Our photomask measuring tools need a wafer-handling type of robot arm that carries six-inch masks between cassettes and the measuring station.
It hangs in the tool's deck; the tool's enclosure and the robot's controller already exist.

1. Volume: 200 robots a year.
2. Load: masks of 152 × 152 × 6.35 mm and 0.33 kg, and a reference plate of the same outline weighing up to 0.8 kg. Touch them only within 12 mm of their edges.
3. Stations: mask undersides lie 160 to 410 mm above the deck, and mask centres up to 620 mm from the robot's axis, at any heading. The mask must enter in a straight line without turning.
4. Stations support the mask inside a middle strip 120 mm wide. They leave 15 mm free under it and 5 mm beside it, and are open at the front.
5. While the robot turns with a mask, nothing may pass outside a radius of 430 mm.
6. Rate: 180 transfers an hour.
7. A mask must be set down repeatably within 0.1 mm.
8. Air at the mask must stay at ISO class 3. Clean air falls from above, and surfaces above the deck are wiped with isopropanol.
9. If power or air fails, the mask stays held and the arm does not sink.
10. Deck: opening 260 mm; three M8 threads equally spaced on a 280 mm circle; two 6 mm dowels on the same circle, 14 and 74 degrees from one thread. There is 700 mm free below the deck's top.
11. The tool's hoist takes 35 kg.
12. Connections, all below the deck: one 18-way bayonet plug (three 200 V servo supplies and 24 V), one 25-way D-sub, and a 4 mm hose with clean air at 5 bar.
13. We are a precision machine shop. We keep no moulds or casting patterns, and two fitters build each robot.

The designer's answer:

### What the stations ask of the arm

The mask's centre lies 305 mm ahead of the wrist axis, so the wrist must travel 620 − 305 = 315 mm. The slots span 250 mm. The hand must also dip under the lowest mask and lift the highest, so the lift gets 320 mm. That puts the mask's underside anywhere from 140 to 460 mm above the deck.

The lifted parts are estimated at 15.1 kg. With the 0.8 kg plate, the screw carries 15.9 × 9.81 = 156 N.

### Straight out, without turning the mask

| Choice | Option at the brief's limits | Result |
|---|---|---|
| Reach | Linear slide: 315 mm travel plus a 100 mm carriage, so a 415 mm rail | Fits the swing circle, but its open rail runs beside the mask |
| Reach | Motor and reducer at each joint | Two sets like theta's add 2.6 kg and heat to the arm |
| Reach | Two equal links coupled by belts | Chosen: one motor below the deck |
| Lift | Guides standing on the deck | About 450 mm of open rail in the mask's air |
| Lift | Column rising through the deck | Chosen: only a smooth tube passes |
| Grip | Vacuum cups | Need the mask's faces, and let go when the supply fails |
| Grip | Spring-closed edge grip | Chosen |

An 80-tooth pulley stands still on the column and drives 40 teeth at the elbow. A 24-tooth pulley on the lower link drives 48 at the wrist. The elbow turns back twice the reach angle and the wrist turns forward once, so the hand keeps its heading. The wrist's distance is 2 × 204 × sin(reach angle).

Links of 163 mm would just reach 315 mm at 75 degrees. With 204 mm the same reach needs only 51 degrees, and 75 degrees gives 394 mm. This length also suits belts of 600 and 525 mm, with eccentric idlers to tension them. The belts have steel cords and run in grooves of the tooth's own shape, because play here would appear at the mask.

### A lift that stays under the deck

A 100 W servo drives a 12 × 10 ball screw through a 24:40 belt. It gives 0.32 × 40/24 × 2π/0.010 × 0.85 = 285 N, against 156 N. A 20 mm lead would give 142 N, too little to lift the load at rated torque.

The carriage runs on two size 15 rails on an aluminium spine. Spine, rear post, base and flange form a bolted cage, so the rail seats are milled in the open. The two profiles have about 2,500 mm² of section over 572 mm. In steel they would add 7 kg and take the robot past the hoist's 35 kg. Two perforated half shells, 1 mm thick, close the cage.

The 80 mm column runs in a floating plastic ring of 80.3 mm bore. Labyrinths with 0.5 mm gaps close shoulder, elbow and wrist.

### More than a full turn, with cables inside

Theta turns 380 degrees. A fixed stop would block a full turn, so a loose ring carries the stop tab and moves between two raised screw heads.

Slip rings would put motor and encoder lines through rubbing contacts. Instead, the reach motor's cables lie in a loose coil of 2.75 turns, 505 mm long. At the two ends of travel its mean radius is 505/(2π × 3.28) = 24.5 mm and 505/(2π × 2.22) = 36.2 mm. The bundle has room between 18.5 and 37.3 mm. The hand's thin wires and hose go up the axis and twist over their length.

### Holding the mask by its edges

Two slim prongs pass outside the stations' supports, with 133 mm between them. From prong underside to post top they need 11 mm of the 15 mm under a mask. Lips stand 1.9 mm outside the mask's sides.

A spring pushes the mask against two posts with 4 N; air only opens the grip. The gap between pushers and posts goes from 155 to 151 mm, so a 152 mm mask is met with 1 mm of travel left. On the 0.8 kg plate, 4 N resists 4/0.8 = 5 m/s² before friction.

Each prong is 7 × 4 mm steel. The plate puts about 2 N on each tip, 152 mm beyond the gripper: 2 × 152³/(3 × 193,000 × 37.3) = 0.3 mm of sag.

### Pieces, materials and processes

| Pieces | Material | Process, and what it asks |
|---|---|---|
| Base, carriage, decks, gripper | Aluminium 6061-T6 | Milled; the decks' outlines suit an 8 mm cutter |
| Spine, rear post | Aluminium 6063-T6 | Extruded, then milled; a solid 106 × 40 bar would lose about half its section |
| Drum, column ends, hubs, pulleys | Aluminium 6061-T6 | Turned on one axis, then milled or toothed |
| Links, lids, wrist plate | Aluminium 6061-T6 | Milled, polished, plated for wiping |
| Column | Stainless 304 | Turned from 84 × 5 tube, then ground |
| Covers, panel, tray, hanger | Stainless 304 | Cut sheet, bent or rolled |
| Joint posts, prongs | Stainless 303 | Turned or milled |
| Tips, pads, pushers | Static-dissipative PEEK | Milled; the only pieces that touch the mask |
| Seal; clamps and bushes | UHMW-PE; acetal | Turned or milled |

None of these needs a mould or a casting pattern.

Bought: three servos (the lift's with a brake), two 50:1 hollow strain wave reducers, ball screw, guides, bearings, belts, cylinder, valve, sensors and connectors.

### Building from the base upward

1. Bolt the spine to the base; fit rails, ball screw and lift motor.
2. Fit the carriage with its theta drive, then main bearing, drum and cable coil.
3. Add reach drive and column, then connector panel, rear post and flange.
4. Build shoulder, lower link, elbow, upper link and wrist; time and tension the belts.
5. Fit the hand, square it by the two upper idlers, and close the covers.

### Check against the brief

| Need | Verdict |
|---|---|
| 200 a year, no moulds or patterns | Moulds and patterns: met, none needed by the processes above. The volume isn't shown: machine hours and fitters' hours per robot are to be worked out before release |
| Masks of 0.33 kg, plate of 0.8 kg | Lift met: 156 N of 285 N; the upper belt at peak torque is to be tested |
| Contact within 12 mm of the edges | Met: 9.9 mm with the mask to one side of its nest |
| Heights 160 to 410 mm | Met: 140 to 460 mm |
| Centres at 620 mm, any heading | Met: 699 mm, 380 degrees |
| Straight entry | Met by the belt ratios; deviation to be measured |
| Station supports and free room | Met: 133 mm between prongs, 11 mm high, 1.9 mm beside the mask |
| Swing radius 430 mm | Met: 391 mm, arm folded |
| 180 transfers an hour | To be tested: two turns, two lifts and four reaches take 2 × 380/360 + 2 × 320/300 + 4 × 75/180 = 5.9 s at full speed, of 20 s allowed |
| Repeatable within 0.1 mm | To be tested along the prongs; missed sideways, where the nest leaves 0.8 mm of play and nothing centres the mask. Before release, a third spring pusher must be added, within the 5 mm free beside the mask, that presses it sideways against one prong's lip before the other two grip. To be worked out: a force above the plate's friction, about 0.8 × 9.81 × 0.3 = 2.4 N, and a drive that presses first and draws back before the hand sinks away, so that it cannot drag the mask across the station |
| ISO class 3, wiping | To be tested |
| Power or air failure | The spring holds the mask. The lift brake must hold 156 × 0.010/2π × 24/40 = 0.15 N m at the motor, or 0.25 N m on the screw; to be tested. Missed if the lift belt is broken |
| Deck and room below | Met: 296 mm flange with matching holes; body about 256 mm across its earth lead and 624 mm deep |
| 35 kg | Met on an estimate of 29 kg; to be weighed |
| Connections | Met: 18-way bayonet, 25-way D-sub and 4 mm union, on one panel at the foot |

Weak spots. I accept the sag and the work of changing the coil; the upper belt, the lift brake and the life of the hand's wires and hose stay open:

- With 1 kg on the hand, theta's peak torque of 34 N m would put an estimated 735 N on the upper belt, whose teeth take about 780 N. Until this is tested, the controller holds theta to 17 N m, which halves the belt's load to about 370 N.
- The whole hand lets its tips down by an estimated 0.4 mm under a mask and 1.1 mm under 1 kg.
- The lift brake acts through the lift belt. If that belt breaks, the carriage can sink to its buffer; it must be run down before the belt is slackened. Before release, the brake must move from the motor to the ball screw itself, and must drop as soon as the screw stops following the motor. To be worked out: a spring brake of more than 0.25 N m for the 33 mm between lift pulley and ball nut, what holds its body, how the screw's turning reaches the controller, and how far the carriage sinks before the brake grips. The model doesn't have these changes yet: it still has the brake on the lift motor, without that trigger, and lacks the third spring pusher.
- A new cable coil means lifting off the flange, column and reach drive.
- The hand's wires twist in column, elbow and wrist, and its hose in the column; their life is to be tested.

design.py (build123d, millimetres) builds the pieces and their assembly, and ends with product, the parts list, where each made piece names the folder of its shop programs. Its other words: bodies: what moves as one, the first standing still; joins: how the copies of a body hold; joints: a tree, each at 0 in the pose drawn; stops: copies that meet at the end of a range; couples: gears, screws, belts and cables; followers: pushed along until they touch; order: each copy with the way it comes from, and how far; show: about six seconds of the product at work; stands: false if it is held, hung or bolted down; mounted: what a wall, door or bench holds; pushed: stays until it is moved on; part_of: the larger machine; yearly: how many are made in a year; spec: the ratings, loads, sizes and flows of such a product; drives: what moves each axis; tools: tool points with their payload; unit: two parts of one bought reducer or screw; harnesses: wires and cables with their ends, holds and runs, cut to length. Part 1 of 7:

FILE: design.py
"""Three-axis wafer and photomask handling robot: lift, rotation and straight-line reach, with an edge gripper."""

import functools
import math
from dataclasses import dataclass, replace

from build123d import *
from build123d.topology.shape_core import SkipClean


# ---- Body. Its own frame has the spine toward -y; angles in it count from +x.
SEAM_TURN = -39
BODY_D, COVER_T, COVER_H, SEAM_GAP = 250, 1, 618, 0.1
CAGE_R = BODY_D / 2 - COVER_T
BASE_T = 16
FLANGE_D, FLANGE_Z, FLANGE_T = 296, 624, 8
DECK_HOLE_D, DECK_CIRCLE, DECK_HOLE_START = 9, 280, 86
DOWEL_D, DOWEL_ANGLES, LIFTING_CIRCLE = 6, (100, 160), 210  # holes for the deck's dowels, and threads for two lifting eyes
SKIRT_Z, SKIRT_BORE, ROOF_Z, POCKET_R, POCKET_W, POCKET_ARCS = 588, 187, 616, 105, 17, ((-28, 98), (110, 120))
SEAL_D, SEAL_T, SEAL_BORE, SEAL_RELIEF, SEAL_LIP = 93, 5, 80.3, 83, 1.5
RETAINER_D, RETAINER_T, RETAINER_CIRCLE = 114, 2, 104
VENT_D, VENT_PITCH, VENT_RISE, VENT_Z, VENT_ROWS, VENT_COLUMNS = 3.5, 6.75, 5.8, 20, 93, 45
PATCH_ANGLES, PATCH_Z = (56, 93.5), (210, 428)
SEAM_SCREW_Z, SEAM_SCREW_ANGLE, RIM_SCREW_ANGLES = (8, 204, 400, 596), 3.2, (60,)
COVER_HOLES = [(a, z) for z in SEAM_SCREW_Z for a in (SEAM_SCREW_ANGLE, 180 - SEAM_SCREW_ANGLE)] + [(a, SEAM_SCREW_Z[-1]) for a in RIM_SCREW_ANGLES]
BOND_WAY = [(260, 21), (250, 19), (240, 16), (230, 13), (220, 13), (210, 22)]  # angle and height of the covers' earth lead
SPINE_W, SPINE_Y, WING_W, WING_Y, RAIL_LEDGE, SPINE_DOWEL = 106, -104, 10, -84, 1.5, (32, -112)
POST_W, POST_Y, PROFILE_EDGE = 44, 110, 0.7
CAGE_H = SKIRT_Z - BASE_T
PANEL_ANGLE, PANEL_R, PANEL_W, PANEL_H, PANEL_T, PANEL_FOOT = 195, 113.5, 84, 94, 1.5, 30
WINDOW_W, WINDOW_Z = 68, (22, 96)
WINDOW = (PANEL_ANGLE - 90, sum(WINDOW_Z) / 2, WINDOW_W, WINDOW_Z[1] - WINDOW_Z[0], 4)
WINDOW_BORDER = (WINDOW[0] - 19, WINDOW[0] + 19), (0, WINDOW_Z[1] + 6)
SIGNAL_Z, POWER_Z, SERVICE_Z, AIR_Y = 66, 23, 31, -24  # on the panel
STUD_SPOTS = [(34, SERVICE_Z), (24, SERVICE_Z), (-34, 14)]  # inside for the protective earth alone, outside for the covers' lead, inside for the carriage's
STUD_D, STUD_L, LOCK_WASHER = 4, 10, (8, 0.5)  # self-clinching studs
POWER_HOLE, AIR_HOLE, JACK_POST_HOLE, BOARD_HOLE = 21, 8.2, 3.2, {2: 2.2, 3: 3.2}
DSUB_FLANGE, DSUB_HOLES, DSUB_SHELL = 53, 47.04, 38.4  # IEC 60807-3 shell B, 25 pins
POWER_FLANGE, POWER_HOLES, POWER_SHELL, POWER_BACK, POWER_FLANGE_T = 28.6, 23, 22.2, 20.3, 1.6  # MIL-DTL-26482 shell 14
BOARD_T, STANDOFF_L = 1.6, 8
INTERFACE_BOARD, INTERFACE_HOLES = (80, 50), (72, 42)

# ---- Lift
LIFT = (-10, 310)
RAIL_X, RAIL_W, RAIL_H, RAIL_L, RAIL_PITCH = 24, 15, 10, 480, 40  # size 15 miniature guide
BLOCK_W, BLOCK_H, BLOCK_L, BLOCK_HOLES, BLOCK_Z = 32, 16, 58.8, 25, (62, 152)
PLATE_W, PLATE_T, PLATE_Z, PLATE_H = 80, 12, 42, 130
PLATE_Y = SPINE_Y + BLOCK_H
PLATE_FACE = PLATE_Y + PLATE_T
GUSSET_X, GUSSET_T, GUSSET_L, GUSSET_H, GUSSET_TOE = 24, 10, 39, 58, 15  # two knees under the carriage deck
PEG_D, PEG_L, PEG_Z, BUMPER_D, BUMPER_H = 12, 32, 104, 12, 12  # the carriage's peg meets each buffer end on
BUMPER_Z = (PEG_Z + LIFT[0] - PEG_D / 2 - BUMPER_H, PEG_Z + LIFT[1] + PEG_D / 2 + BUMPER_H)
STOP_BLOCK, STOP_BLOCK_HOLES = (14, BUMPER_Z[0] - BASE_T, 14), (22, 36, 50)  # the lower one stands on the base
STOP_CHANNEL = (16, 6)  # between the rails; it sinks blocks and buffers outside the circle that the reach motor sweeps
SCREW_AT, SCREW_D, SCREW_LEAD = (72, -72), 12, 10
SCREW_Z, THRUST_Z, HOUSING_D, HOUSING_H, HOUSING_BORE, HOUSING_CIRCLE, LOCKNUT_WELL, TIP_WELL = 5, 13, 40, 14, 17, 31, 18, 10
HOUSING_GAP = 0.5  # the thrust housing stands off the base, so that its screws clamp the outer rings
TOP_SEAT, TIP_WELL_DEPTH = (13.02, 6.5), 8  # the screw's top bearing slides in its seat: this end floats
NUT_D, NUT_WAY, NUT_FLANGE_D, NUT_FLANGE_T, NUT_L, NUT_CIRCLE = 24, 24.5, 40, 10, 48, 32
SWITCH_Y, SWITCH_HOLES, FLAG_Z, FLAG_W, FLAG_T = -96.5, 18, 82, 16, 1
SPACER_T = 8  # under the theta home switch
LIFT_FLAG_X = (-SPINE_W / 2 - 17, -SPINE_W / 2 - 5, -30)  # its back, the tip of its blade and the end of its foot
SWITCH_Z = (FLAG_Z - 3, FLAG_Z + FLAG_W + 303)

# ---- Servo drives: 40 mm motor, 3 mm pitch belt, hollow strain wave reducer
MOTOR_W, MOTOR_L, BRAKE_MOTOR_L, MOTOR_PILOT, MOTOR_CIRCLE, MOTOR_SHAFT = 40, 82.4, 123, 30, 46, 8
BRACKET_T, BRACKET_H, BRACKET_W, BRACKET_GAP, CHEEK_END, EAR_T = 5, 30, 62, 43, 14, 8
CHEEK_Y = (BRACKET_W + BRACKET_GAP) / 4
WASHER_BORE, WASHER_D, WASHER_T = 4.3, 9, 0.8  # ISO 7089 M4, over the slots
CHEEK_SCREW_X, JACK_X, JACK_OUT, JACK_SEAT_X, JACK_SEAT = (-14, -3), 7, 2.5, 7.35, 3
TOOTH_PITCH, PITCH_LINE, GROOVE_D, GROOVE_DEPTH, GROOVE_FLANK, TEETH_W, BELT_W, BELT_T = 3, 0.38, 2, 1.25, 14, 10, 9, 1.2  # HTD 3M
MOTOR_TEETH, DRIVEN_TEETH, PULLEY_HUB, BELT_DROP = 24, 40, 8, 18
PULLEY_SEAT, LIFT_HUB_D, INPUT_HUB_D, BELT_TAKE_UP = 10, 22, 34, 2  # the lift pulley's bore, both hubs, and the travel of a bracket in its slots
FLAT_DEPTH, FLAT_L = 0.5, 8  # on the shafts, under the pulleys' set screws
SHORT_CENTRES, LONG_CENTRES = 70.1, 86.7  # belts of 237 and 270
LIFT_MOTOR_ANGLE, THETA_MOTOR_ANGLE = 77, 140
REDUCER_D, REDUCER_FLANGE, REDUCER_PILOT, REDUCER_CIRCLE, REDUCER_BORE, REDUCER_RATIO = 80, 9, 60, 72, 19, 50
OUTPUT_D, OUTPUT_H, OUTPUT_CIRCLE, INPUT_D = 52, 8, 42, 25
OUTPUT_PILOT, OUTPUT_FLOOR, SPIGOT_H = 34, 5.5, 2  # the output's centring recess, and the coupling's spigot in it

# ---- Carriage, drum and column
THETA, REACH, OVERRUN = (-190, 190), (-75, 75), 2  # the hard stops lie at least OVERRUN beyond these
DECK_Z, DECK_T, DECK_D, NUT_ARM_R = 108, 22, 128, 26
CUTTER_CORNER = 4.2  # inside corners that an 8 mm end mill leaves
MAIN_BEARING, MAIN_Z, MAIN_CIRCLES, MAIN_SPLIT, MAIN_RELIEF = (55, 120, 15), 124, (65, 105), 85, 93  # crossed roller ring
DRUM_D, DRUM_BORE, DRUM_FLOOR, DRUM_TOP, DRUM_CIRCLE = 98, 82, 151, 246, 90
SHIM_T, SHIM_BORE, BRIDGE_SHIM = 0.5, 22, (24, 8)  # shims keep the height of each stack from straining a reducer's bearing
DRUM_Z = DECK_Z + OUTPUT_H + SHIM_T
DRUM_WINDOWS, DRUM_WINDOW = (120, 240), (36, 44)
DRUM_NECK, STOP_RING, STOP_TAB, STOP_BUSH = (74, 6), (77.4, 85, 3), (56, 21), (8.5, 6)  # the floating stop that allows more than a turn
RING_BUSH_D, RING_FLANGE, RING_LIFT = 77, (92, 1.5), 2  # its plastic bush carries it clear of the main bearing
STOP_GROOVE, REACH_STOP_R = (6.5, 3), 33.5  # the groove under the shoulder that ends the reach
FOOT_Z = DRUM_TOP + EAR_T
DECK_SPIGOT, DRUM_PIN_ANGLE = (80.6, 84), 300  # a ring under the reach deck centres it in the drum; one dowel clocks deck and column foot
FOOT_FLANGE, PLUG_RECESS, PILOT_H, PILOT_PLAY, LEAD_IN = 10, 64, 3, 0.03, 0.3
SHAFT_D, SHAFT_WAIST, SHAFT_PLAY, SHAFT_BORE, SHAFT_CIRCLE, SHAFT_Z, SHAFT_TOP = 30, 29.8, 0.02, 18, 24, 264, 708
SHAFT_SEAT_L, COUPLING_COLLAR, COUPLING_BORE, HOME_FLAT, FOOT_BORE = 16, 33.6, 16, 2.5, 37
COUPLING_TOP, PROBE_D, PROBE_HOLE, PROBE_Z, PROBE_ANGLE = 272, 4, 4.2, 259, 180
COLUMN_D, COLUMN_TOP = 80, 661
COLUMN_TUBE, COLUMN_WALL = 84, 3  # the column is turned from thicker tube, and ground where it runs in its seal
COLUMN_Z, PLUG_D, PLUG_L, PLUG_PRESS, HEAD_RIM = 286, 76.5, 20, 0.08, 4
HEAD_RECESS, COLUMN_PIN_ANGLE = 4, 120  # two cross pins clock the head to the foot
HEAD_Z = COLUMN_TOP - HEAD_RIM - PLUG_L
RING_PRESS, PEG_PRESS = 0.01, 0.02  # interference of an outer ring and of a pin
PIN_PLAY, PIN_ROOM = 0.02, 1.5  # a dowel's slip fit, and the room past its ends
BEARINGS = {"686": (6, 13, 5), "708": (8, 22, 7), "3900": (10, 22, 10), "71803": (17, 26, 5), "71809": (45, 58, 7)}

# ---- Arm, folded along -x
LINK, LINK_WALL, LINK_GAP = 204, 4, 2
HUB_D, HUB_Z = 77, 662
LOWER_R, LOWER_Z, LOWER_H, LOWER_LID = (57, 40), 685, 37, 4
UPPER_R, UPPER_H, UPPER_LID = (31, 31), 35, 3
UPPER_Z = LOWER_Z + LOWER_H + LOWER_LID + LINK_GAP
LID_EDGE, EDGE = 1.5, 0.5
LOWER_FLOOR, UPPER_FLOOR, LID_INSET, LID_BOSS_R = 6, 4, 4.5, 3.5
LID_SPLIT, LID_LAP, LID_SEAM = -43, (3, 1.5), 0.1  # beside the wrist plate the belt cover slides under the upper lid; it comes off with the hand in place
BREATHER_X, BREATHER_D, ELBOW_CIRCLE = -70, 6, 36
HUB_PILOT, HUB_CIRCLE, NECK_TOP, NECK_CIRCLE, NECK_SHOULDER = 62, 69, 693, 38.5, 49
NECK_GAP = 0.5  # the shoulder pulley stands off the neck's end, so that its screws clamp the inner rings
NECK_PLAY = 0.1  # lets the shoulder pulley go over the plated neck and its timing pin at once
SHOULDER_TEETH, ELBOW_TEETH, POST_TEETH, WRIST_TEETH = 80, 40, 24, 48
SHOULDER_WAIST, SHOULDER_RECESS, BELT_FLANGE, ELBOW_COLLAR_D = 54, 64, (2.5, 1.5), 27  # of the two pulleys that stand still
# The arm's belts are AT3, 16 wide, with steel cords; their grooves are the tooth itself (tip, depth, flank angle), with no gap.
ARM_TOOTH, ARM_PITCH_LINE, ARM_TEETH_W, ARM_BELT_W, ARM_BELT_T = (1.5, 1.1, 25), 0.2, 17, 16, 0.8
LOWER_BELT_Z, UPPER_BELT_Z = 697, 739
# The eccentrics give the lower belt, 600, a path of 598.8 to 602, and the upper, 525, one of 523.3 to 527.1. Turned against each other, the upper two set the hand's heading.
LOWER_IDLER, UPPER_IDLERS, ECCENTRIC, IDLER_BOSS = (-58, 18.5), [(-162, 12), (-64, -12)], 2, 13.6
IDLER_RING, ECCENTRIC_Z = (13, 1), (-0.8, 15.5)  # a ring on the eccentric's end lifts the idler off its boss
ROLLER_D, ROLLER_LIP, IDLER_RISE = 25, 20, (ARM_TEETH_W - BEARINGS["3900"][2]) / 2  # the bearing lies in the middle of its roller
WRIST_FLANGE, WRIST_FLANGE_CIRCLE = (50, 27), 35  # under the upper belt
KEY_W, KEY_L, KEY_DEPTH, KEYWAY_DEPTH = 2, 14, 1.2, 1  # DIN 6885 key of the elbow pulley
BRIDGE_Z, BRIDGE_T, BRIDGE_W, BRIDGE_L, BRIDGE_BORE, LEDGE_Y = 715, 4, 28, 102, 16, 43
BRIDGE_HUB_D, BRIDGE_BOSS_D, BRIDGE_BOSS_H, BRIDGE_WELL, BRIDGE_HOLES = 40, 36, 10, 31, (14, 94)
LEDGE_H = BRIDGE_Z - SHIM_T - LOWER_Z
POST_BORE, POST_FOOT_T, POST_SEAT, POST_TIP, POST_SHOULDER, ELBOW_POST_TOP = 11, 6, 1, 15, 19.8, 750
POST_SLOT, POST_RECESS, POST_COLLAR = (5, 4.5), (14.4, 5.5), 6
LOCKNUT_D, LOCKNUT_T, LOCKNUT_THREAD, LOCKNUT_SLOT = 25, 5, (17, 1), (3, 1.5)
LOCK_LEAF, LOCK_SLIT, LOCK_ROOT, LOCK_CIRCLE = 1.5, 0.5, 3, 21  # two slits free two leaves of a locknut, and a screw clamps each on the thread's flanks
ELBOW_FOOT_D, ELBOW_HUB_D, ELBOW_HUB_CIRCLE, JOINT_PILOT, ELBOW_NUT_Z = 46, 48, 40, 29, 725.5
WRIST_FOOT_D, WRIST_CIRCLE, WRIST_HUB_D, WRIST_WAIST, HAND_CIRCLE, WRIST_NUT_Z = 40, 32, 44, 49, 36, 758
PRELOAD, SPACER_PLAY = 0.02, 0.1  # the arm's bearings are pairs, back to back; each spacer between inner rings is this much shorter than the shoulder between the outer ones
MAZE_GAP, MAZE_LIP, MAZE_RIB, MAZE_DEPTH = 0.5, 2, 1.5, 1.5  # labyrinths of shoulder, elbow and wrist: a rib of the hub runs in a groove of its neighbour
MAZE_TROUGH, HUB_SKIRT = MAZE_LIP + 2 * MAZE_GAP, HUB_Z - COLUMN_TOP + MAZE_DEPTH - MAZE_GAP

# ---- Hand, pointing to -y
HAND_Z = UPPER_Z + UPPER_H + UPPER_LID + LINK_GAP
HAND_W, HAND_T, HAND_FRONT = 80, 5, -216
RIB_X, RIB_H = (21, 27), 9.8  # two ribs, under the duct, stiffen the wrist plate from hub to gripper
WRIST_PILOT_H, HAND_PILOT_H, HAND_BORE = 2, 2.5, 20
GRIPPER_Z, GRIPPER_T, GRIPPER_COVER_T, GRIPPER_BACK, GRIPPER_FRONT = HAND_Z + HAND_T, 6, 12, -108, -226
GRIPPER_EDGE = [(45, GRIPPER_BACK), (88, -171), (88, GRIPPER_FRONT), (61, GRIPPER_FRONT), (34, HAND_FRONT)]
GRIPPER_FLOOR, GRIPPER_ROOF, WAY_W, PUSHER_WAY_W, PUSHER_WAY_H, PUSHER_STEP = 3, 2, 24, 8, 2.5, 3
WORKS_X, WORKS_Y, WORKS_CORNER, SLIDE_BAY = 42, (-202, -124), 5, (20, -208)  # pocket in the base, and the corner of its two bays for the slides
ROOM_EDGE, ROOM_CORNER, LEAD_ROOM = [(32, -114), (70.5, -170), (70.5, -211)], 3.5, (84, -188)  # room in the cover, and behind the mask sensors
LEAD_WAY, LEAD_GROOVE, GRIPPER_DOWELS = [(38, -127), (79, -195)], (2, 1.7), [(0, -209), (21, -116)]  # the cover shuts each sensor's lead into a groove
PRONG_X, PRONG_W, PRONG_H, PRONG_SEAT, PRONG_ROOT, PRONG_STEP, PRONG_END, NOSE_W = 70, 7, 4, 0.5, -186, -366, -384, 3
PRONG_TOP = GRIPPER_Z + PRONG_SEAT
MASK, MASK_STOP = 152, -381  # SEMI P1 six-inch mask
TIP_SEAT, TIP_L, TIP_H, TIP_LEAD, TIP_LAND, PAD_RISE = 1.6, 12, 7, 2.5, 5, 1
NEST_PLAY, LIP_W, LIP_H, LIP_LEAD, PAD_L, PAD_PEG, PAD_PEGS = 0.8, 1.5, 3, 1, 12, 2, [(0, -2), (0, -9)]
NEST_BACK, NEST_SIDE = MASK_STOP + MASK + NEST_PLAY, (MASK + NEST_PLAY) / 2 - PRONG_X
EYE_X, EYE_CAP = 79, (12, 18, 10.5)
EYE, EYE_SEAT, EYE_LENS, EYE_LEAD_W = (16, 18, 4.5), 3, (7.5, 3), 10  # a flat sensor under each cap; its lens, inboard of the cap, faces the mask's rear edge
GRIP, PUSHER_X, PUSHER_W, PUSHER_Y = 4, 63.5, 7, GRIPPER_FRONT
SLIDE_X, SLIDE_Y, SLIDE_H = 30, -185, 8  # size 7 miniature guide
YOKE_T, YOKE_BACK, YOKE_BAR, YOKE_LUG = 3, -172, (-204, -192), (12, 6, 6.5)
CYLINDER_Y, CYLINDER, CYLINDER_PORT = -160, (22, 28, 12), (-4.2, -3.8)
PORT_THREAD, RESTRICTOR, ORIFICE = (3, 3), (4, 8), 0.1  # the restrictor in the cylinder's port
PISTON_D, PISTON_Z, ROD_D = 8, (-20, -16), 4  # as drawn back by the air
WORKS_Z, ROD_OUT = GRIPPER_Z + GRIPPER_FLOOR, CYLINDER_Y - YOKE_BACK
BOX_W, BOX_Y, BOX_H, BOX_LID, BOX_R, BOX_SCREW = 200, (8, 50), 19, 7, 5, (85, 17)
BOX_WALL, BOX_FLOOR, BOX_BOSS, BOX_PILLAR, PILLAR_RELIEF = 2, 3, 8, 9, (4.5, 9)
HARNESS_WELLS, WELL_CORNER = [((-28, 28), 3), ((-78, -42), 2)], 3  # from the front wall: x range and back edge
BOARD_WELLS = [((-16, 17), (-9.5, 9.5)), ((-16, 10), (0, 17)), ((-16, -8), (-17, 0)), ((0, 17), (-17, 0))]  # they leave two seats under the board
SCANNER_WINDOW, LENS_Z, WINDOW_CORNER = (28, 6), 5, 2.5
BOX_MID = sum(BOX_Y) / 2
EDGE_SCREW_X = 35
DUCT_H, DUCT_WALL, DUCT_FOOT, DUCT_FOOT_Y, DUCT_EDGE, DUCT_GAP = 12, 2, 4, -36, 1, 0.2
DUCT_W = 2 * (RIB_X[1] + DUCT_GAP + DUCT_WALL)
COMB_Y, COMB_W = (-32, -90), 5  # two bars across the duct that clamp hose and leads
HAND_BOARD, HAND_BOARD_X, HAND_BOARD_HOLES = (36, 35), 61, ((-4, -13.5), (14, 13.5))
VALVE, VALVE_AT, SCANNER = (32, 15, 10), (-60, 36), (40, 20, 12)
HAND_BOND_AT = (-33, 35)  # the screw that earths the wrist plate, and through it prongs, pads and pushers

# ---- Harness ways. Three bundles lie side by side from the panel, through the lift's hanging loop, to the carriage; two go on up the axis.
LANES = {"arm": (7, 4.3), "feedback": (0, 4.9), "power": (-7.5, 5.8)}  # each one's place across a clamp, and its diameter
AXIS_LANES = {"arm": (3.2, 4.3), "reach": (-2.8, 5.4)}
CLAMP_L, CLAMP_W, CLAMP_H, CLAMP_GRIP, CLAMP_HOLES = 37, 10, 9.5, 7.5, 28
LINER_L, LINER_T, SQUEEZE, HOSE_SQUEEZE = 22, 1.5, 0.8, 0.95  # a groove is only this part of its bundle or hose deep, and presses it into a rubber liner
MOUNT_L, MOUNT_W, MOUNT_H, MOUNT_FOOT = 16, 8, 4.5, 2  # screw-down tie mount
TRAY_ANGLE, TRAY_R, TRAY_W, TRAY_H, TRAY_T, SHEET_CORNER = 67.5, (-2, 61), 40, 12, 2, 3  # the tray under the carriage
AXIS_CLAMP_R = 28
PILLAR_L, PILLAR_SPOTS = 34, [(55, -15), (55, 15)]  # two high, with the plug plate between them
TRAY_DROP = 2 * PILLAR_L + TRAY_T
# All that goes up the axis parts from the lift's loop at the plug plate, so that a belt, the loop or the coil is renewed alone.
PLUG_PLATE, PLUG_X, PLUG_PLAY = ((49, 90), (-22, 22)), 79, 0.4
PLATE_PLUGS = {"power": ("Micro-Fit 2x3", -11.5, (9.9, 6.9)), "feedback": ("DF11 2x4", -2, (10, 5)), "arm": ("DF11 2x5", 6.5, (12, 5))}  # kind, place and size
BULKHEAD_Y, BULKHEAD_D, BULKHEAD_L, BULKHEAD_NUT = 15.5, 6, 16, (8, 2.5)
BASE_PLUG_AT, BASE_PLUG_TURN = (-69, -3, 3.5), 58  # the loop's power plug lies on the base
LOOP_R, LOOP_LEG = 30, 28  # the middle bundle's bend, and its shorter leg at either end of the stroke
LUG_W, LUG_Y, HANGER_Y, HANGER_T = 40, 70, 103.5, 2  # a lug of the carriage deck, and on it the hanger of the loop's moving leg
MOVING_CLAMP_Z = DECK_Z + DECK_T - CLAMP_W / 2
FIXED_CLAMP_Z = MOVING_CLAMP_Z + LIFT[1] / 2
GUIDE_W, GUIDE_WING, GUIDE_FLARE, GUIDE_T = 108, 22, 35, 2  # the wall along which the loop rolls; it shuts the grooves of the rear post
GUIDE_Z, GUIDE_NOTCH = (36, 400), (11, 290)
GUIDE_SCREW_X, GUIDE_SCREW_Z, POST_SQUEEZE = 16, (46, 163, FIXED_CLAMP_Z, 390), 0.9
CLINCH_D, CLINCH_H, CLINCH_HOLE, CLINCH_SHANK = 6.3, 1.5, 4.2, 0.9  # M3 self-clinching nut
SLEEVE_D, SLEEVE_BORE, SLEEVE_L, THETA_SLEEVE_L, SLEEVE_PRESS = 18, 15.5, 61.5, 54.5, 0.03
MOUTH_D, MOUTH_BORE, MOUTH_H, MOUTH_ROUND, MOUTH_SOCKET, MOUTH_PRESS = 24, 14.5, 4, 3.5, 6, 0.1  # bell mouth on the reach reducer's sleeve
BUSH_L, BUSH_WALL, BUSH_RIM, BUSH_H, BUSH_ROUND = 6, 0.75, 1.5, 1, 2  # bushes where the arm harness twists out of a bore
# Theta bends the reach axis's cables and does not twist them: they stand still on a mast of the tray as far as the drum, and there lie in a loose coil.
MAST_W, MAST_TENON, MAST_TIE_Z, MAST_LACING_Z, TIE_NOTCH = 8, (6, 6), 57, 133, (0.6, 3)
COIL_R, COIL_Z, COIL_TURNS, COIL_TIE_ANGLE, TIE_BRIDGE, TIE_HOLE = 29, (162.5, 180), 2.75, 75, 10, 4
# The coil's floor stands still on the mast's tenon. Its shank is a plain bearing in the drum, and so centres the mast.
DISH, DISH_HUB, DISH_SHANK, DISH_PLAY, DISH_GAP, DISH_ROUND = (78, 9), (32, 7), 7, 0.3, 1, 8
DISH_WEB, DISH_TIE_R, DISH_TIE_ANGLE = 1.2, 26, COIL_TIE_ANGLE - 360 * COIL_TURNS
COIL_ROOM, COIL_LID_Z, COIL_LID_T, COIL_LID_BORE, COIL_LID_ANGLES = 80, 186, 4, 34, (60, 180, 300)  # the reach belt passes between this bore and the bell mouth
DRUM_FLAT, DRUM_MOUNT_Y, DRUM_MOUNT_Z, TONGUE_L, TONGUE_W, TONGUE_T = 46, 12, 226, 46, 10, 1.5
DECK_EARTH_Y, DECK_EARTH_Z, DRUM_EARTH_Y, DRUM_EARTH_Z = (48, 60), 11, -9, (208, 226)  # one screw for each earth lug
LOWER_MOUNTS, UPPER_MOUNTS, MOUNT_BOSS_H = [(-132, -14)], [(-162, -16), (-136, -16)], 8
UNION, UNION_AT, ARM_PLUG_AT = (18, 10, 6), (-96, -19), (-100, -5, 9)  # hose and wires part in the lower link, so that the arm comes off as one
HAND_CLAMP, HAND_CLAMP_Y, HAND_CLAMP_HOLES, HAND_LINER_L = (32, 5, 7.5), 13.5, 26, 21
HAND_LANES, BARB_LANE = {"hose": (-9, 2), "arm": (-5.3, 2.8), "gripper": (5.5, 3)}, (0, 4.4)  # the wrist swivel's hose passes free
HOSE_D, HOSE_BORE, PORT_DEPTH = 2, 1.2, 5
# The air crosses elbow and wrist in swivels, so that no hose twists there: a steel pipe stands on the post's axis, and a head with an O-ring turns on its end.
PIPE_D, PIPE_WALL, PIPE_BEND, PIPE_Z, PIPE_LEG, PIPE_END, PIPE_HOLE = 2, 0.4, 5, 3, 10.7, 2, 2.05
SLOT_ANGLES, PORT_ANGLES, PORT_FLAT = (-45, 202), (45, 165), 3.2  # where wires and air enter the feet of elbow post and wrist post
SWIVEL_Z, SWIVEL_W, SWIVEL_H, SWIVEL_TAIL, SWIVEL_PORT, SWIVEL_NOSE = (758.5, 776.5), 7, 5, 19, 8, 6
SWIVEL_BUSH, SWIVEL_PRESS, O_RING, GLAND, CHAMBER = (4, 2), 0.08, 1, (3.6, 1.3), (2.4, 3.4)
BARB_HEX, BARB, BARB_BORE, COVER_POCKET = (4.5, 2.5), (1.5, 3.5), 0.9, ((-23.5, 18), 5, 1)
ELBOW_BUSH, ELBOW_BUSH_H, FUNNEL, FUNNEL_ROUND = (17.5, 5.5), 1.5, (10.5, 14.4), 4  # it leads the wires out beside the swivel's head

# ---- Where the pieces stand
BODY = Rot(0, 0, SEAM_TURN)
DOWN, TO_X, TO_Y, FROM_X, FROM_Y = Rot(180, 0, 0), Rot(0, 90, 0), Rot(-90, 0, 0), Rot(0, -90, 0), Rot(90, 0, 0)
AT_CAGE = BODY * Pos(0, 0, BASE_T)
AT_FLANGE = BODY * Pos(0, 0, SKIRT_Z)
AT_RETAINER = BODY * Pos(0, 0, ROOF_Z - RETAINER_T)
AT_FRONT_COVER, AT_REAR_COVER = BODY * Rot(0, 0, -90), BODY * Rot(0, 0, 90)
AT_PANEL = BODY * Rot(0, 0, PANEL_ANGLE) * Pos(PANEL_R, 0, BASE_T)
PANEL_FACE = AT_PANEL * Plane.YZ.location
AT_SIGNAL, AT_POWER = PANEL_FACE * Pos(0, SIGNAL_Z, -PANEL_T), PANEL_FACE * Pos(0, POWER_Z)
AT_AIR = PANEL_FACE * Pos(AIR_Y, SERVICE_Z)
AT_STUDS = [PANEL_FACE * Pos(*at) * (Pos(0, 0, -PANEL_T) * DOWN if inside else Pos()) for at, inside in zip(STUD_SPOTS, (True, False, True))]
AT_INTERFACE = PANEL_FACE * Pos(0, SIGNAL_Z, -STANDOFF_L) * Rot(0, 180, 0)
AT_RAILS = [BODY * Pos(x, SPINE_Y, BASE_T + RAIL_L / 2) * TO_Y for x in (-RAIL_X, RAIL_X)]
AT_BLOCKS = [BODY * Pos(x, SPINE_Y, z) * TO_Y for x in (-RAIL_X, RAIL_X) for z in BLOCK_Z]
AT_STOP_BLOCKS = [BODY * Pos(0, SPINE_Y - STOP_CHANNEL[1], z) * TO_Y * Rot(0, 0, turn) for z, turn in zip(BUMPER_Z, (0, 180))]
AT_BUMPERS = [at * Pos(0, 0, STOP_BLOCK[2] / 2) * FROM_Y for at in AT_STOP_BLOCKS]
AT_SWITCHES = [*(BODY * Pos(-SPINE_W / 2, SWITCH_Y, z) * FROM_X for z in SWITCH_Z), BODY * Pos(0, PLATE_FACE + SPACER_T, DRUM_FLOOR + FLAG_T / 2) * TO_Y]
SCREW_AXIS = BODY * Pos(*SCREW_AT)
AT_SCREW, AT_HOUSING = SCREW_AXIS * Pos(0, 0, SCREW_Z), SCREW_AXIS * Pos(0, 0, BASE_T)
AT_THRUST = [SCREW_AXIS * Pos(0, 0, THRUST_Z + k * BEARINGS["708"][2]) for k in (0, 1)]
AT_NUT = SCREW_AXIS * Pos(0, 0, DECK_Z) * Rot(0, 0, 45)
AT_PLATE = BODY * Pos(0, PLATE_Y, PLATE_Z)
AT_LIFT_FLAG = BODY * Pos(0, PLATE_FACE, FLAG_Z)
AT_DECK = BODY * Pos(0, 0, DECK_Z)
AT_GUSSETS = [AT_DECK * Pos(s * GUSSET_X, PLATE_FACE) for s in (-1, 1)]
AT_MAIN = BODY * Pos(0, 0, MAIN_Z)
AT_DRUM = BODY * Pos(0, 0, DRUM_Z)
AT_THETA_FLAG = BODY * Rot(0, 0, DRUM_WINDOWS[1]) * Pos(DRUM_CIRCLE / 2, 0, DRUM_FLOOR)
AT_REACH_DECK = BODY * Pos(0, 0, DRUM_TOP)
AT_REDUCERS = [AT_DECK, AT_REACH_DECK]
AT_FOOT = BODY * Pos(0, 0, FOOT_Z)
AT_PROBE = BODY * Rot(0, 0, PROBE_ANGLE) * Pos(OUTPUT_D / 2 + 0.5, 0, PROBE_Z) * TO_X
AT_SHAFT, AT_COLUMN, AT_HEAD, AT_HUB = Pos(0, 0, SHAFT_Z), Pos(0, 0, COLUMN_Z), Pos(0, 0, HEAD_Z), Pos(0, 0, HUB_Z)
AT_STOP_RING = AT_MAIN * Pos(0, 0, MAIN_BEARING[2] + RING_LIFT)
# Belt stages of lift, theta and reach: on the driven axis, level with the motor's flange, x toward the motor
STAGES = [SCREW_AXIS * Pos(0, 0, BASE_T + BRACKET_H + BRACKET_T) * Rot(0, 0, LIFT_MOTOR_ANGLE), AT_DECK * Pos(0, 0, -BRACKET_H) * Rot(0, 0, THETA_MOTOR_ANGLE), AT_REACH_DECK * Pos(0, 0, -BRACKET_H)]
AT_MOTORS = [stage * Pos(centres, 0, 0) for stage, centres in zip(STAGES, (SHORT_CENTRES, LONG_CENTRES, SHORT_CENTRES))]
AT_BRACKETS = [AT_MOTORS[0] * Pos(0, 0, -BRACKET_T) * DOWN, *AT_MOTORS[1:]]
AT_CASES = [motor * Rot(0, 0, turn) for motor, turn in zip(AT_MOTORS, (-90, 180, 0))]
AT_INPUTS = [stage * Pos(0, 0, BRACKET_H) for stage in STAGES[1:]]
AT_DRIVEN = [stage * Pos(0, 0, -BELT_DROP) for stage in STAGES]
AT_DRIVING = [motor * Pos(0, 0, -BELT_DROP) for motor in AT_MOTORS]
ELBOW = Pos(-LINK, 0, 0)
AT_LOWER, AT_LOWER_LID = Pos(0, 0, LOWER_Z), Pos(0, 0, LOWER_Z + LOWER_H)
AT_UPPER, AT_UPPER_LID = Pos(0, 0, UPPER_Z), Pos(0, 0, UPPER_Z + UPPER_H)
AT_BRIDGE = Pos(0, 0, BRIDGE_Z)
AT_BRIDGE_SHIMS = [AT_BRIDGE * Pos(0, s * BRIDGE_HOLES[1] / 2) for s in (-1, 1)]
ELBOW_POST_Z, WRIST_POST_Z = LOWER_Z + LOWER_FLOOR - POST_SEAT, UPPER_Z + UPPER_FLOOR - POST_SEAT
AT_ELBOW_POST, AT_WRIST_POST = ELBOW * Pos(0, 0, ELBOW_POST_Z), Pos(0, 0, WRIST_POST_Z)
AT_ELBOW_HUB, AT_ELBOW_PULLEY, AT_WRIST_HUB = ELBOW * Pos(0, 0, LOWER_BELT_Z), ELBOW * Pos(0, 0, UPPER_BELT_Z), Pos(0, 0, UPPER_BELT_Z)
AT_ROLLERS = [Pos(*LOWER_IDLER, LOWER_BELT_Z), *(Pos(*at, UPPER_BELT_Z) for at in UPPER_IDLERS)]
AT_IDLERS = [at * Pos(0, 0, IDLER_RISE) for at in AT_ROLLERS]
AT_KEY = ELBOW * Pos(POST_TIP / 2 - KEY_DEPTH, 0, (UPPER_BELT_Z - POST_COLLAR + ELBOW_POST_TOP) / 2) * TO_X
AT_POSTS, AT_LOCKNUTS = [AT_ELBOW_POST, AT_WRIST_POST], [ELBOW * Pos(0, 0, ELBOW_NUT_Z), Pos(0, 0, WRIST_NUT_Z)]
AT_PIPES = [at * Rot(0, 0, angle) * Pos(0, 0, PIPE_Z) for at, angle in zip(AT_POSTS, PORT_ANGLES)]
AT_SWIVELS = [ELBOW * Pos(0, 0, SWIVEL_Z[0]), Pos(0, 0, SWIVEL_Z[1]) * Rot(0, 0, 90)]
AT_BARBS = [*(at * Pos(foot / 2 - PORT_FLAT, 0) * TO_X for at, foot in zip(AT_PIPES, (ELBOW_FOOT_D, WRIST_FOOT_D))), *(at * Pos(SWIVEL_PORT, 0, SWIVEL_H / 2) * TO_X for at in AT_SWIVELS)]
AT_SHOULDER_BEARINGS = [AT_HUB, Pos(0, 0, LOWER_Z - BEARINGS["71809"][2])]
AT_ELBOW_BEARINGS = [AT_ELBOW_HUB, ELBOW * Pos(0, 0, ELBOW_NUT_Z - BEARINGS["71803"][2])]
AT_WRIST_BEARINGS = [AT_WRIST_HUB, Pos(0, 0, WRIST_NUT_Z - BEARINGS["71803"][2])]
AT_HAND, AT_GRIPPER, AT_GRIPPER_COVER = Pos(0, 0, HAND_Z), Pos(0, 0, GRIPPER_Z), Pos(0, 0, GRIPPER_Z + GRIPPER_T)
SIDES = (-1, 1)
AT_PRONGS = {s: Pos(s * PRONG_X, PRONG_ROOT, PRONG_TOP) for s in SIDES}
AT_TIPS = {s: Pos(s * PRONG_X, MASK_STOP, PRONG_TOP) for s in SIDES}
AT_PADS = {s: Pos(s * PRONG_X, NEST_BACK, PRONG_TOP) for s in SIDES}
AT_EYES = [Pos(s * EYE_X, GRIPPER_FRONT + EYE[1] / 2, GRIPPER_Z + GRIPPER_T - EYE_SEAT) for s in SIDES]
AT_EYE_CAPS = [at * Pos(0, 0, EYE[2]) for at in AT_EYES]
AT_SLIDES = [Pos(s * SLIDE_X, SLIDE_Y, WORKS_Z) for s in SIDES]
AT_PUSHERS = [Pos(s * PUSHER_X, PUSHER_Y, WORKS_Z + SLIDE_H) for s in SIDES]
AT_YOKE, AT_CYLINDER = Pos(0, SLIDE_Y, WORKS_Z + SLIDE_H), Pos(0, CYLINDER_Y, WORKS_Z + CYLINDER[2] / 2) * FROM_Y
AT_RESTRICTOR = AT_CYLINDER * Pos(*CYLINDER_PORT, -CYLINDER[1]) * DOWN
AT_BOX, AT_BOX_LID = Pos(0, BOX_MID, GRIPPER_Z), Pos(0, BOX_MID, GRIPPER_Z + BOX_H)
AT_HAND_BOARD = Pos(HAND_BOARD_X, BOX_MID, GRIPPER_Z + BOX_BOSS)
AT_VALVE = Pos(*VALVE_AT, GRIPPER_Z + BOX_BOSS)
AT_SCANNER = Pos(0, BOX_Y[1] - BOX_WALL - SCANNER[1] / 2 - 0.5, GRIPPER_Z + BOX_BOSS)
AT_TRAY = AT_DECK * Rot(0, 0, TRAY_ANGLE) * Pos(0, 0, -TRAY_DROP)
AT_PLUG_PLATE = AT_TRAY * Pos(0, 0, PILLAR_L)
AT_PILLARS = [AT_TRAY * Pos(x, y, z) for z in (PILLAR_L + TRAY_T, 0) for x, y in PILLAR_SPOTS]
AT_BULKHEAD = AT_PLUG_PLATE * Pos(PLUG_X, BULKHEAD_Y)
AT_MAST = AT_TRAY * Pos(TRAY_R[0], 0, TRAY_DROP - DECK_Z) * Plane.YZ.location
AT_HANGER = AT_DECK * Pos(LOOP_R, LUG_Y)
AT_DECK_EARTHS = [AT_DECK * Pos(LOOP_R + LUG_W / 2, y, DECK_EARTH_Z) * TO_X for y in DECK_EARTH_Y]
AT_DRUM_EARTHS = [BODY * Rot(0, 0, DRUM_WINDOWS[0]) * Pos(DRUM_FLAT, DRUM_EARTH_Y, z) * TO_X for z in DRUM_EARTH_Z]
AT_GUIDE = BODY * Pos(0, POST_Y, 0) * FROM_Y
AT_CLINCH_NUT = AT_GUIDE * Pos(-LOOP_R - CLAMP_HOLES / 2, FIXED_CLAMP_Z) * DOWN
AT_MOUTH = AT_REACH_DECK * Pos(0, 0, OUTPUT_FLOOR - SLEEVE_L)
AT_DISH = BODY * Rot(0, 0, TRAY_ANGLE) * Pos(0, 0, DRUM_FLOOR)
COIL_TIE_HOLES = [BODY * Rot(0, 0, COIL_TIE_ANGLE) * Pos(DRUM_D / 2, 0, COIL_Z[1] + s * TIE_BRIDGE / 2) * TO_X for s in SIDES]
AT_POST_BUSHES = [*(at * Pos(0, 0, POST_RECESS[1]) * DOWN for at in AT_POSTS), Pos(0, 0, WRIST_NUT_Z + LOCKNUT_T)]
AT_UNION, AT_ARM_PLUG = AT_LOWER * Pos(*UNION_AT, LOWER_FLOOR), AT_LOWER * Pos(*ARM_PLUG_AT)
AT_HAND_CLAMP = Pos(0, HAND_CLAMP_Y, GRIPPER_Z + BOX_FLOOR)
AT_HAND_LINERS = [AT_HAND_CLAMP, *(AT_GRIPPER * Pos(0, y) for y in COMB_Y)]
# Clamps and tie mounts: on their seats, x along the bundle
BASE_CLAMPS = [AT_CAGE * Pos(x, y) * Rot(0, 0, turn) for x, y, turn in ((-50, 30, 40), (0, 76, 90))]
FIXED_CLAMP = AT_GUIDE * Pos(-LOOP_R, FIXED_CLAMP_Z, GUIDE_T) * Rot(0, 0, -90)
MOVING_CLAMP = BODY * Pos(LOOP_R, HANGER_Y, MOVING_CLAMP_Z) * FROM_Y * Rot(0, 0, 90)
LUG_CLAMP = AT_HANGER * Pos(0, HANGER_T, CLAMP_W / 2) * TO_Y * Rot(0, 0, 90)
AXIS_CLAMP = AT_TRAY * Pos(AXIS_CLAMP_R, 0)
BASE_MOUNTS = [AT_CAGE * Pos(x, y) * Rot(0, 0, turn) for x, y, turn in ((-55, -14, 5), (-12, -12, 18), (62, 33, 20), (-50, -36, 5), (20, -25, 40), (70, 25, 8))]
SPINE_MOUNTS = [BODY * Pos(-SPINE_W / 2, SPINE_Y, z) * FROM_X for z in (42, 130, 240, 350)]
DECK_MOUNTS = [AT_DECK * Rot(0, 0, a) * Pos(r, 0) * Rot(0, 0, 90) * DOWN for a, r in ((95, 58), (99, 46), (152, 50), (202, 54))]
PLATE_MOUNTS = [BODY * Pos(-20, PLATE_FACE, BLOCK_Z[1]) * TO_Y * Rot(0, 0, 180)]
DRUM_MOUNTS = [BODY * Rot(0, 0, DRUM_WINDOWS[0]) * Pos(DRUM_FLAT, DRUM_MOUNT_Y, DRUM_MOUNT_Z) * TO_X]
FOOT_MOUNTS = [AT_FOOT * Rot(0, 0, 65) * Pos(DRUM_CIRCLE / 2, 0, FOOT_FLANGE) * Rot(0, 0, -95)]
LINK_MOUNTS = [*(AT_LOWER * Pos(x, y, MOUNT_BOSS_H) * Rot(0, 0, 180) for x, y in LOWER_MOUNTS), *(AT_UPPER * Pos(x, y, MOUNT_BOSS_H) for x, y in UPPER_MOUNTS)]
AT_CLAMPS = [*BASE_CLAMPS, FIXED_CLAMP, MOVING_CLAMP, LUG_CLAMP]
AT_MOUNTS = BASE_MOUNTS + SPINE_MOUNTS + DECK_MOUNTS + PLATE_MOUNTS + DRUM_MOUNTS + FOOT_MOUNTS + LINK_MOUNTS

PITCH = {2: 0.4, 2.5: 0.45, 3: 0.5, 4: 0.7, 5: 0.8, 8: 1.25}
CLEAR = {2: 2.4, 2.5: 2.9, 3: 3.4, 4: 4.5, 5: 5.5, 8: 9}
COUNTERBORE = {2: 4.3, 2.5: 5, 3: 6, 4: 8, 5: 9.5, 8: 15}
CAP_HEAD = {2: (3.8, 1.5), 2.5: (4.5, 2), 3: (5.5, 2.5), 4: (7, 3), 5: (8.5, 4)}
CAP, BUTTON, SUNK, GRUB = "ISO4762", "ISO7380", "ISO10642", "ISO4026"


@dataclass
class Screws:
    """Like screws of one joint. Each place lies under a head, with the shank along its -z; grip is the length that passes before the thread."""

    name: str
    standard: str
    d: float
    length: float
    grip: float
    places: list


@dataclass
class Pins:
    """Like parallel pins. Each is pressed into the piece on the -z side of its place, and stands `out` of it."""

    name: str
    d: float
    length: float
    out: float
    places: list

    def __post_init__(self):
        self.press, self.slip = round(self.d - PEG_PRESS, 2), round(self.d + PIN_PLAY, 2)


def seated(name, standard, d, length, grip, seats):
    """Screws placed by the points at which they enter the tapped piece."""
    return Screws(name, standard, d, length, grip, [seat * Pos(0, 0, grip) for seat in seats])


def ring(at, circle, count, start=0):
    return [at * Rot(0, 0, start + 360 * k / count) * Pos(circle / 2, 0, 0) for k in range(count)]


def spots(at, points, z=0):
    return [at * Pos(x, y, z) for x, y in points]


def both(*points):
    return [(s * x, y) for x, y in points for s in SIDES]


def corners(width, depth):
    return both((width / 2, -depth / 2), (width / 2, depth / 2))


def radial(at, r, z, angles):
    return [at * Rot(0, 0, a) * Pos(r, 0, z) * TO_X for a in angles]


def lid_spots(radii, along, shoulder_end):
    """Lid screws just inside a link's outline: pairs along its sides, and one at each end that has room."""
    sides = [(-x, s * (radii[0] + (radii[1] - radii[0]) * x / LINK - LID_INSET)) for x in along for s in SIDES]
    return [*sides, (LID_INSET - LINK - radii[1], 0), *[(radii[0] - LID_INSET, 0)] * shoulder_end]


def mounts(*sets):
    """Which of all tie mounts these are."""
    first = next(k for k, at in enumerate(AT_MOUNTS) if at is sets[0][0])
    return slice(first, first + sum(map(len, sets)))


def clamp_spots(*clamps):
    return [at * Pos(0, s * CLAMP_HOLES / 2, CLAMP_GRIP) for at in clamps for s in SIDES]


def cover_spots(at):
    return [p for a, z in COVER_HOLES for p in radial(at, BODY_D / 2, z, [a])]


CAGE_SPOTS = both((48, -91), (16, -113.5), (16, 116.5))  # four in the spine, two in the post
GUIDE_SPOTS = [*both(*[(GUIDE_SCREW_X, z) for z in GUIDE_SCREW_Z[:2]]), *[(GUIDE_SCREW_X, z) for z in GUIDE_SCREW_Z[2:]]]
LOWER_LID_SPOTS, UPPER_LID_SPOTS = lid_spots(LOWER_R, (45, 150), True), lid_spots(UPPER_R, (24, 108), False)
BASE_SCREWS = seated("Base screw", CAP, 5, 20, 10, [p * DOWN for p in spots(AT_CAGE, CAGE_SPOTS)])
FLANGE_SCREWS = seated("Flange screw", CAP, 5, 50, 38, spots(AT_FLANGE, CAGE_SPOTS))
COVER_SCREWS = Screws("Cover screw", BUTTON, 3, 6, COVER_T, cover_spots(AT_FRONT_COVER) + cover_spots(AT_REAR_COVER))
RETAINER_SCREWS = Screws("Retainer screw", BUTTON, 3, 8, RETAINER_T, ring(AT_RETAINER * DOWN, RETAINER_CIRCLE, 4))
PANEL_SCREWS = Screws("Panel screw", CAP, 4, 10, PANEL_T, spots(AT_PANEL, [(-23, -30), (-23, 30)], PANEL_T))
INTERFACE_SCREWS = Screws("Interface board screw", BUTTON, 3, 6, BOARD_T, spots(AT_INTERFACE, corners(*INTERFACE_HOLES), BOARD_T))
RAIL_SCREWS = seated("Rail screw", CAP, 3, 12, 5.5, [at * Pos(0, (k + 0.5) * RAIL_PITCH - RAIL_L / 2) for at in AT_RAILS for k in range(RAIL_L // RAIL_PITCH)])
BLOCK_SCREWS = seated("Block screw", CAP, 3, 12, 8.5, [p for at in AT_BLOCKS for p in spots(at, corners(BLOCK_HOLES, BLOCK_HOLES), BLOCK_H)])
STOP_BLOCK_SCREWS = seated("Stop block screw", CAP, 5, 16, 8.5, [at * Pos(0, y) for at in AT_STOP_BLOCKS for y in STOP_BLOCK_HOLES])
SWITCH_SCREWS = seated("Switch screw", CAP, 2, 6, 2, [at * Pos(0, s * SWITCH_HOLES / 2) for at in AT_SWITCHES[:2] for s in SIDES])
SPACER_SCREWS = seated("Theta switch screw", CAP, 2, 16, SWITCH_SCREWS.grip + SPACER_T, [AT_SWITCHES[2] * Pos(0, s * SWITCH_HOLES / 2, -SPACER_T) for s in SIDES])
LIFT_FLAG_SCREWS = Screws("Lift flag screw", BUTTON, 3, 6, FLAG_T, [AT_LIFT_FLAG * Pos((LIFT_FLAG_X[2] - PLATE_W / 2) / 2, FLAG_T, FLAG_W / 2 + s * FLAG_W / 4) * TO_Y for s in SIDES])
THETA_FLAG_SCREWS = Screws("Theta flag screw", BUTTON, 3, 6, FLAG_T, spots(AT_THETA_FLAG, [(0, -4), (0, 4)], FLAG_T))
HOUSING_SCREWS = seated("Housing screw", CAP, 3, 20, 12, ring(AT_HOUSING * DOWN, HOUSING_CIRCLE, 4))
NUT_SCREWS = Screws("Ball nut screw", CAP, 4, 20, NUT_FLANGE_T, [p for a in (-30, 30) for p in ring(AT_NUT * Pos(0, 0, -NUT_FLANGE_T) * DOWN, NUT_CIRCLE, 2, a)])
DECK_SCREWS = seated("Deck screw", CAP, 5, 16, 6.5, [BODY * Pos(x, PLATE_FACE, DECK_Z + z) * FROM_Y for x, z in both((34, 5.5), (34, 16.5), (10, 7))])
GUSSET_TOP_SCREWS = seated("Gusset top screw", CAP, 4, 20, DECK_T / 2, [at * Pos(0, y) for at in AT_GUSSETS for y in (15, 29)])
GUSSET_BACK_SCREWS = seated("Gusset back screw", CAP, 4, 16, 7.5, [at * Pos(0, 0, -z) * FROM_Y for at in AT_GUSSETS for z in (20, 50)])
MOTOR_SCREWS = seated("Motor screw", CAP, 4, 10, 5, [p for at in AT_CASES for p in ring(at, MOTOR_CIRCLE, 2, 135)])

BRACKET_SCREWS = Screws("Bracket screw", CAP, 4, 16, EAR_T + WASHER_T, [at * Pos(x, s * CHEEK_Y, BRACKET_H + EAR_T + WASHER_T) for at in AT_BRACKETS for x in CHEEK_SCREW_X for s in SIDES])
JACK_SCREWS = Screws("Tension screw", GRUB, 4, 10, 0, [at * Pos(JACK_X, s * CHEEK_Y, BRACKET_H) * Rot(0, 135, 0) * Pos(0, 0, 10 - JACK_OUT) for at in AT_BRACKETS for s in SIDES])
MOTOR_GRUBS = Screws("Motor pulley set screw", GRUB, 3, 5, 0, [p for at in AT_DRIVING for p in radial(at, MOTOR_SHAFT / 2 - FLAT_DEPTH + 5, -4, (-45, 45))])
LIFT_GRUBS = Screws("Lift pulley set screw", GRUB, 4, 6, 0, radial(AT_DRIVEN[0], PULLEY_SEAT / 2 - FLAT_DEPTH + 6, TEETH_W + PULLEY_HUB / 2, (0, 90)))
INPUT_GRUBS = Screws("Input pulley set screw", GRUB, 4, 5, 0, [p for at in AT_DRIVEN[1:] for p in radial(at, INPUT_D / 2 - FLAT_DEPTH + 5, TEETH_W + PULLEY_HUB / 2, (135, 225))])
REDUCER_SCREWS = Screws("Reducer screw", CAP, 3, 16, REDUCER_FLANGE, [p for at in AT_REDUCERS for p in ring(at * Pos(0, 0, -REDUCER_FLANGE) * DOWN, REDUCER_CIRCLE, 6)])
OUTER_RING_HOLES = seated("Outer ring hole", CAP, 5, 20, 9.5, ring(AT_MAIN, MAIN_CIRCLES[1], 8, -45))
OUTER_RING_SCREWS = replace(OUTER_RING_HOLES, name="Outer ring screw", places=[OUTER_RING_HOLES.places[1], *OUTER_RING_HOLES.places[3:]])
STOP_SCREWS = Screws("Stop screw", CAP, 5, 25, OUTER_RING_HOLES.grip + STOP_BUSH[1], [at * Pos(0, 0, STOP_BUSH[1]) for at in OUTER_RING_HOLES.places[:3:2]])
INNER_RING_SCREWS = Screws("Inner ring screw", CAP, 5, 20, DRUM_FLOOR - MAIN_Z - MAIN_BEARING[2], ring(BODY * Pos(0, 0, DRUM_FLOOR), MAIN_CIRCLES[0], 8))
DRUM_SCREWS = Screws("Drum screw", CAP, 4, 40, DRUM_FLOOR - DRUM_Z + SHIM_T, ring(BODY * Pos(0, 0, DRUM_FLOOR), OUTPUT_CIRCLE, 6))
COUPLING_SCREWS = Screws("Coupling screw", CAP, 4, 16, SHAFT_Z - FOOT_Z, ring(BODY * Pos(0, 0, SHAFT_Z), OUTPUT_CIRCLE, 6))
SHAFT_FOOT_SCREWS = seated("Shaft foot screw", CAP, 3, 12, 6.5, ring(AT_SHAFT * DOWN, SHAFT_CIRCLE, 6, 30))
SHAFT_TOP_SCREWS = seated("Shaft top screw", CAP, 3, 10, 4.5, ring(Pos(0, 0, SHAFT_TOP), SHAFT_CIRCLE, 6, 30))
FOOT_SCREWS = Screws("Column foot screw", CAP, 4, 25, FOOT_FLANGE + EAR_T, ring(AT_FOOT * Pos(0, 0, FOOT_FLANGE), DRUM_CIRCLE, 6, 30))
PROBE_GRUB = Screws("Home switch set screw", GRUB, 3, 3, 0, ring(BODY * Pos(0, 0, PROBE_Z + PROBE_D / 2 + 3), DRUM_CIRCLE, 1, PROBE_ANGLE))
HUB_SCREWS = Screws("Shoulder hub screw", CAP, 4, 16, LOWER_FLOOR, ring(AT_LOWER * Pos(0, 0, LOWER_FLOOR), HUB_CIRCLE, 6))
NECK_SCREWS = seated("Shoulder pulley screw", CAP, 3, 16, 8, ring(Pos(0, 0, NECK_TOP), NECK_CIRCLE, 6))
BRIDGE_SCREWS = Screws("Bridge screw", BUTTON, 4, 12, BRIDGE_T + SHIM_T, spots(AT_BRIDGE, corners(*BRIDGE_HOLES), BRIDGE_T))
ELBOW_POST_SCREWS = seated("Elbow post screw", BUTTON, 4, 8, 2.5, ring(AT_ELBOW_POST * DOWN, ELBOW_CIRCLE, 4))
ELBOW_HUB_SCREWS = Screws("Elbow hub screw", CAP, 3, 10, UPPER_FLOOR, ring(ELBOW * AT_UPPER * Pos(0, 0, UPPER_FLOOR), ELBOW_HUB_CIRCLE, 6, 30))
ELBOW_GRUBS = Screws("Elbow pulley set screw", GRUB, 3, 5, 0, radial(AT_ELBOW_PULLEY, POST_TIP / 2 + 5, -3, (-45, 45)))
WRIST_POST_SCREWS = Screws("Wrist post screw", SUNK, 3, 8, UPPER_FLOOR - POST_SEAT, ring(AT_UPPER * DOWN, WRIST_CIRCLE, 4, 45))
WRIST_FLANGE_SCREWS = seated("Wrist flange screw", SUNK, 2, 6, BELT_FLANGE[1], ring(AT_WRIST_HUB * DOWN, WRIST_FLANGE_CIRCLE, 3, 60))
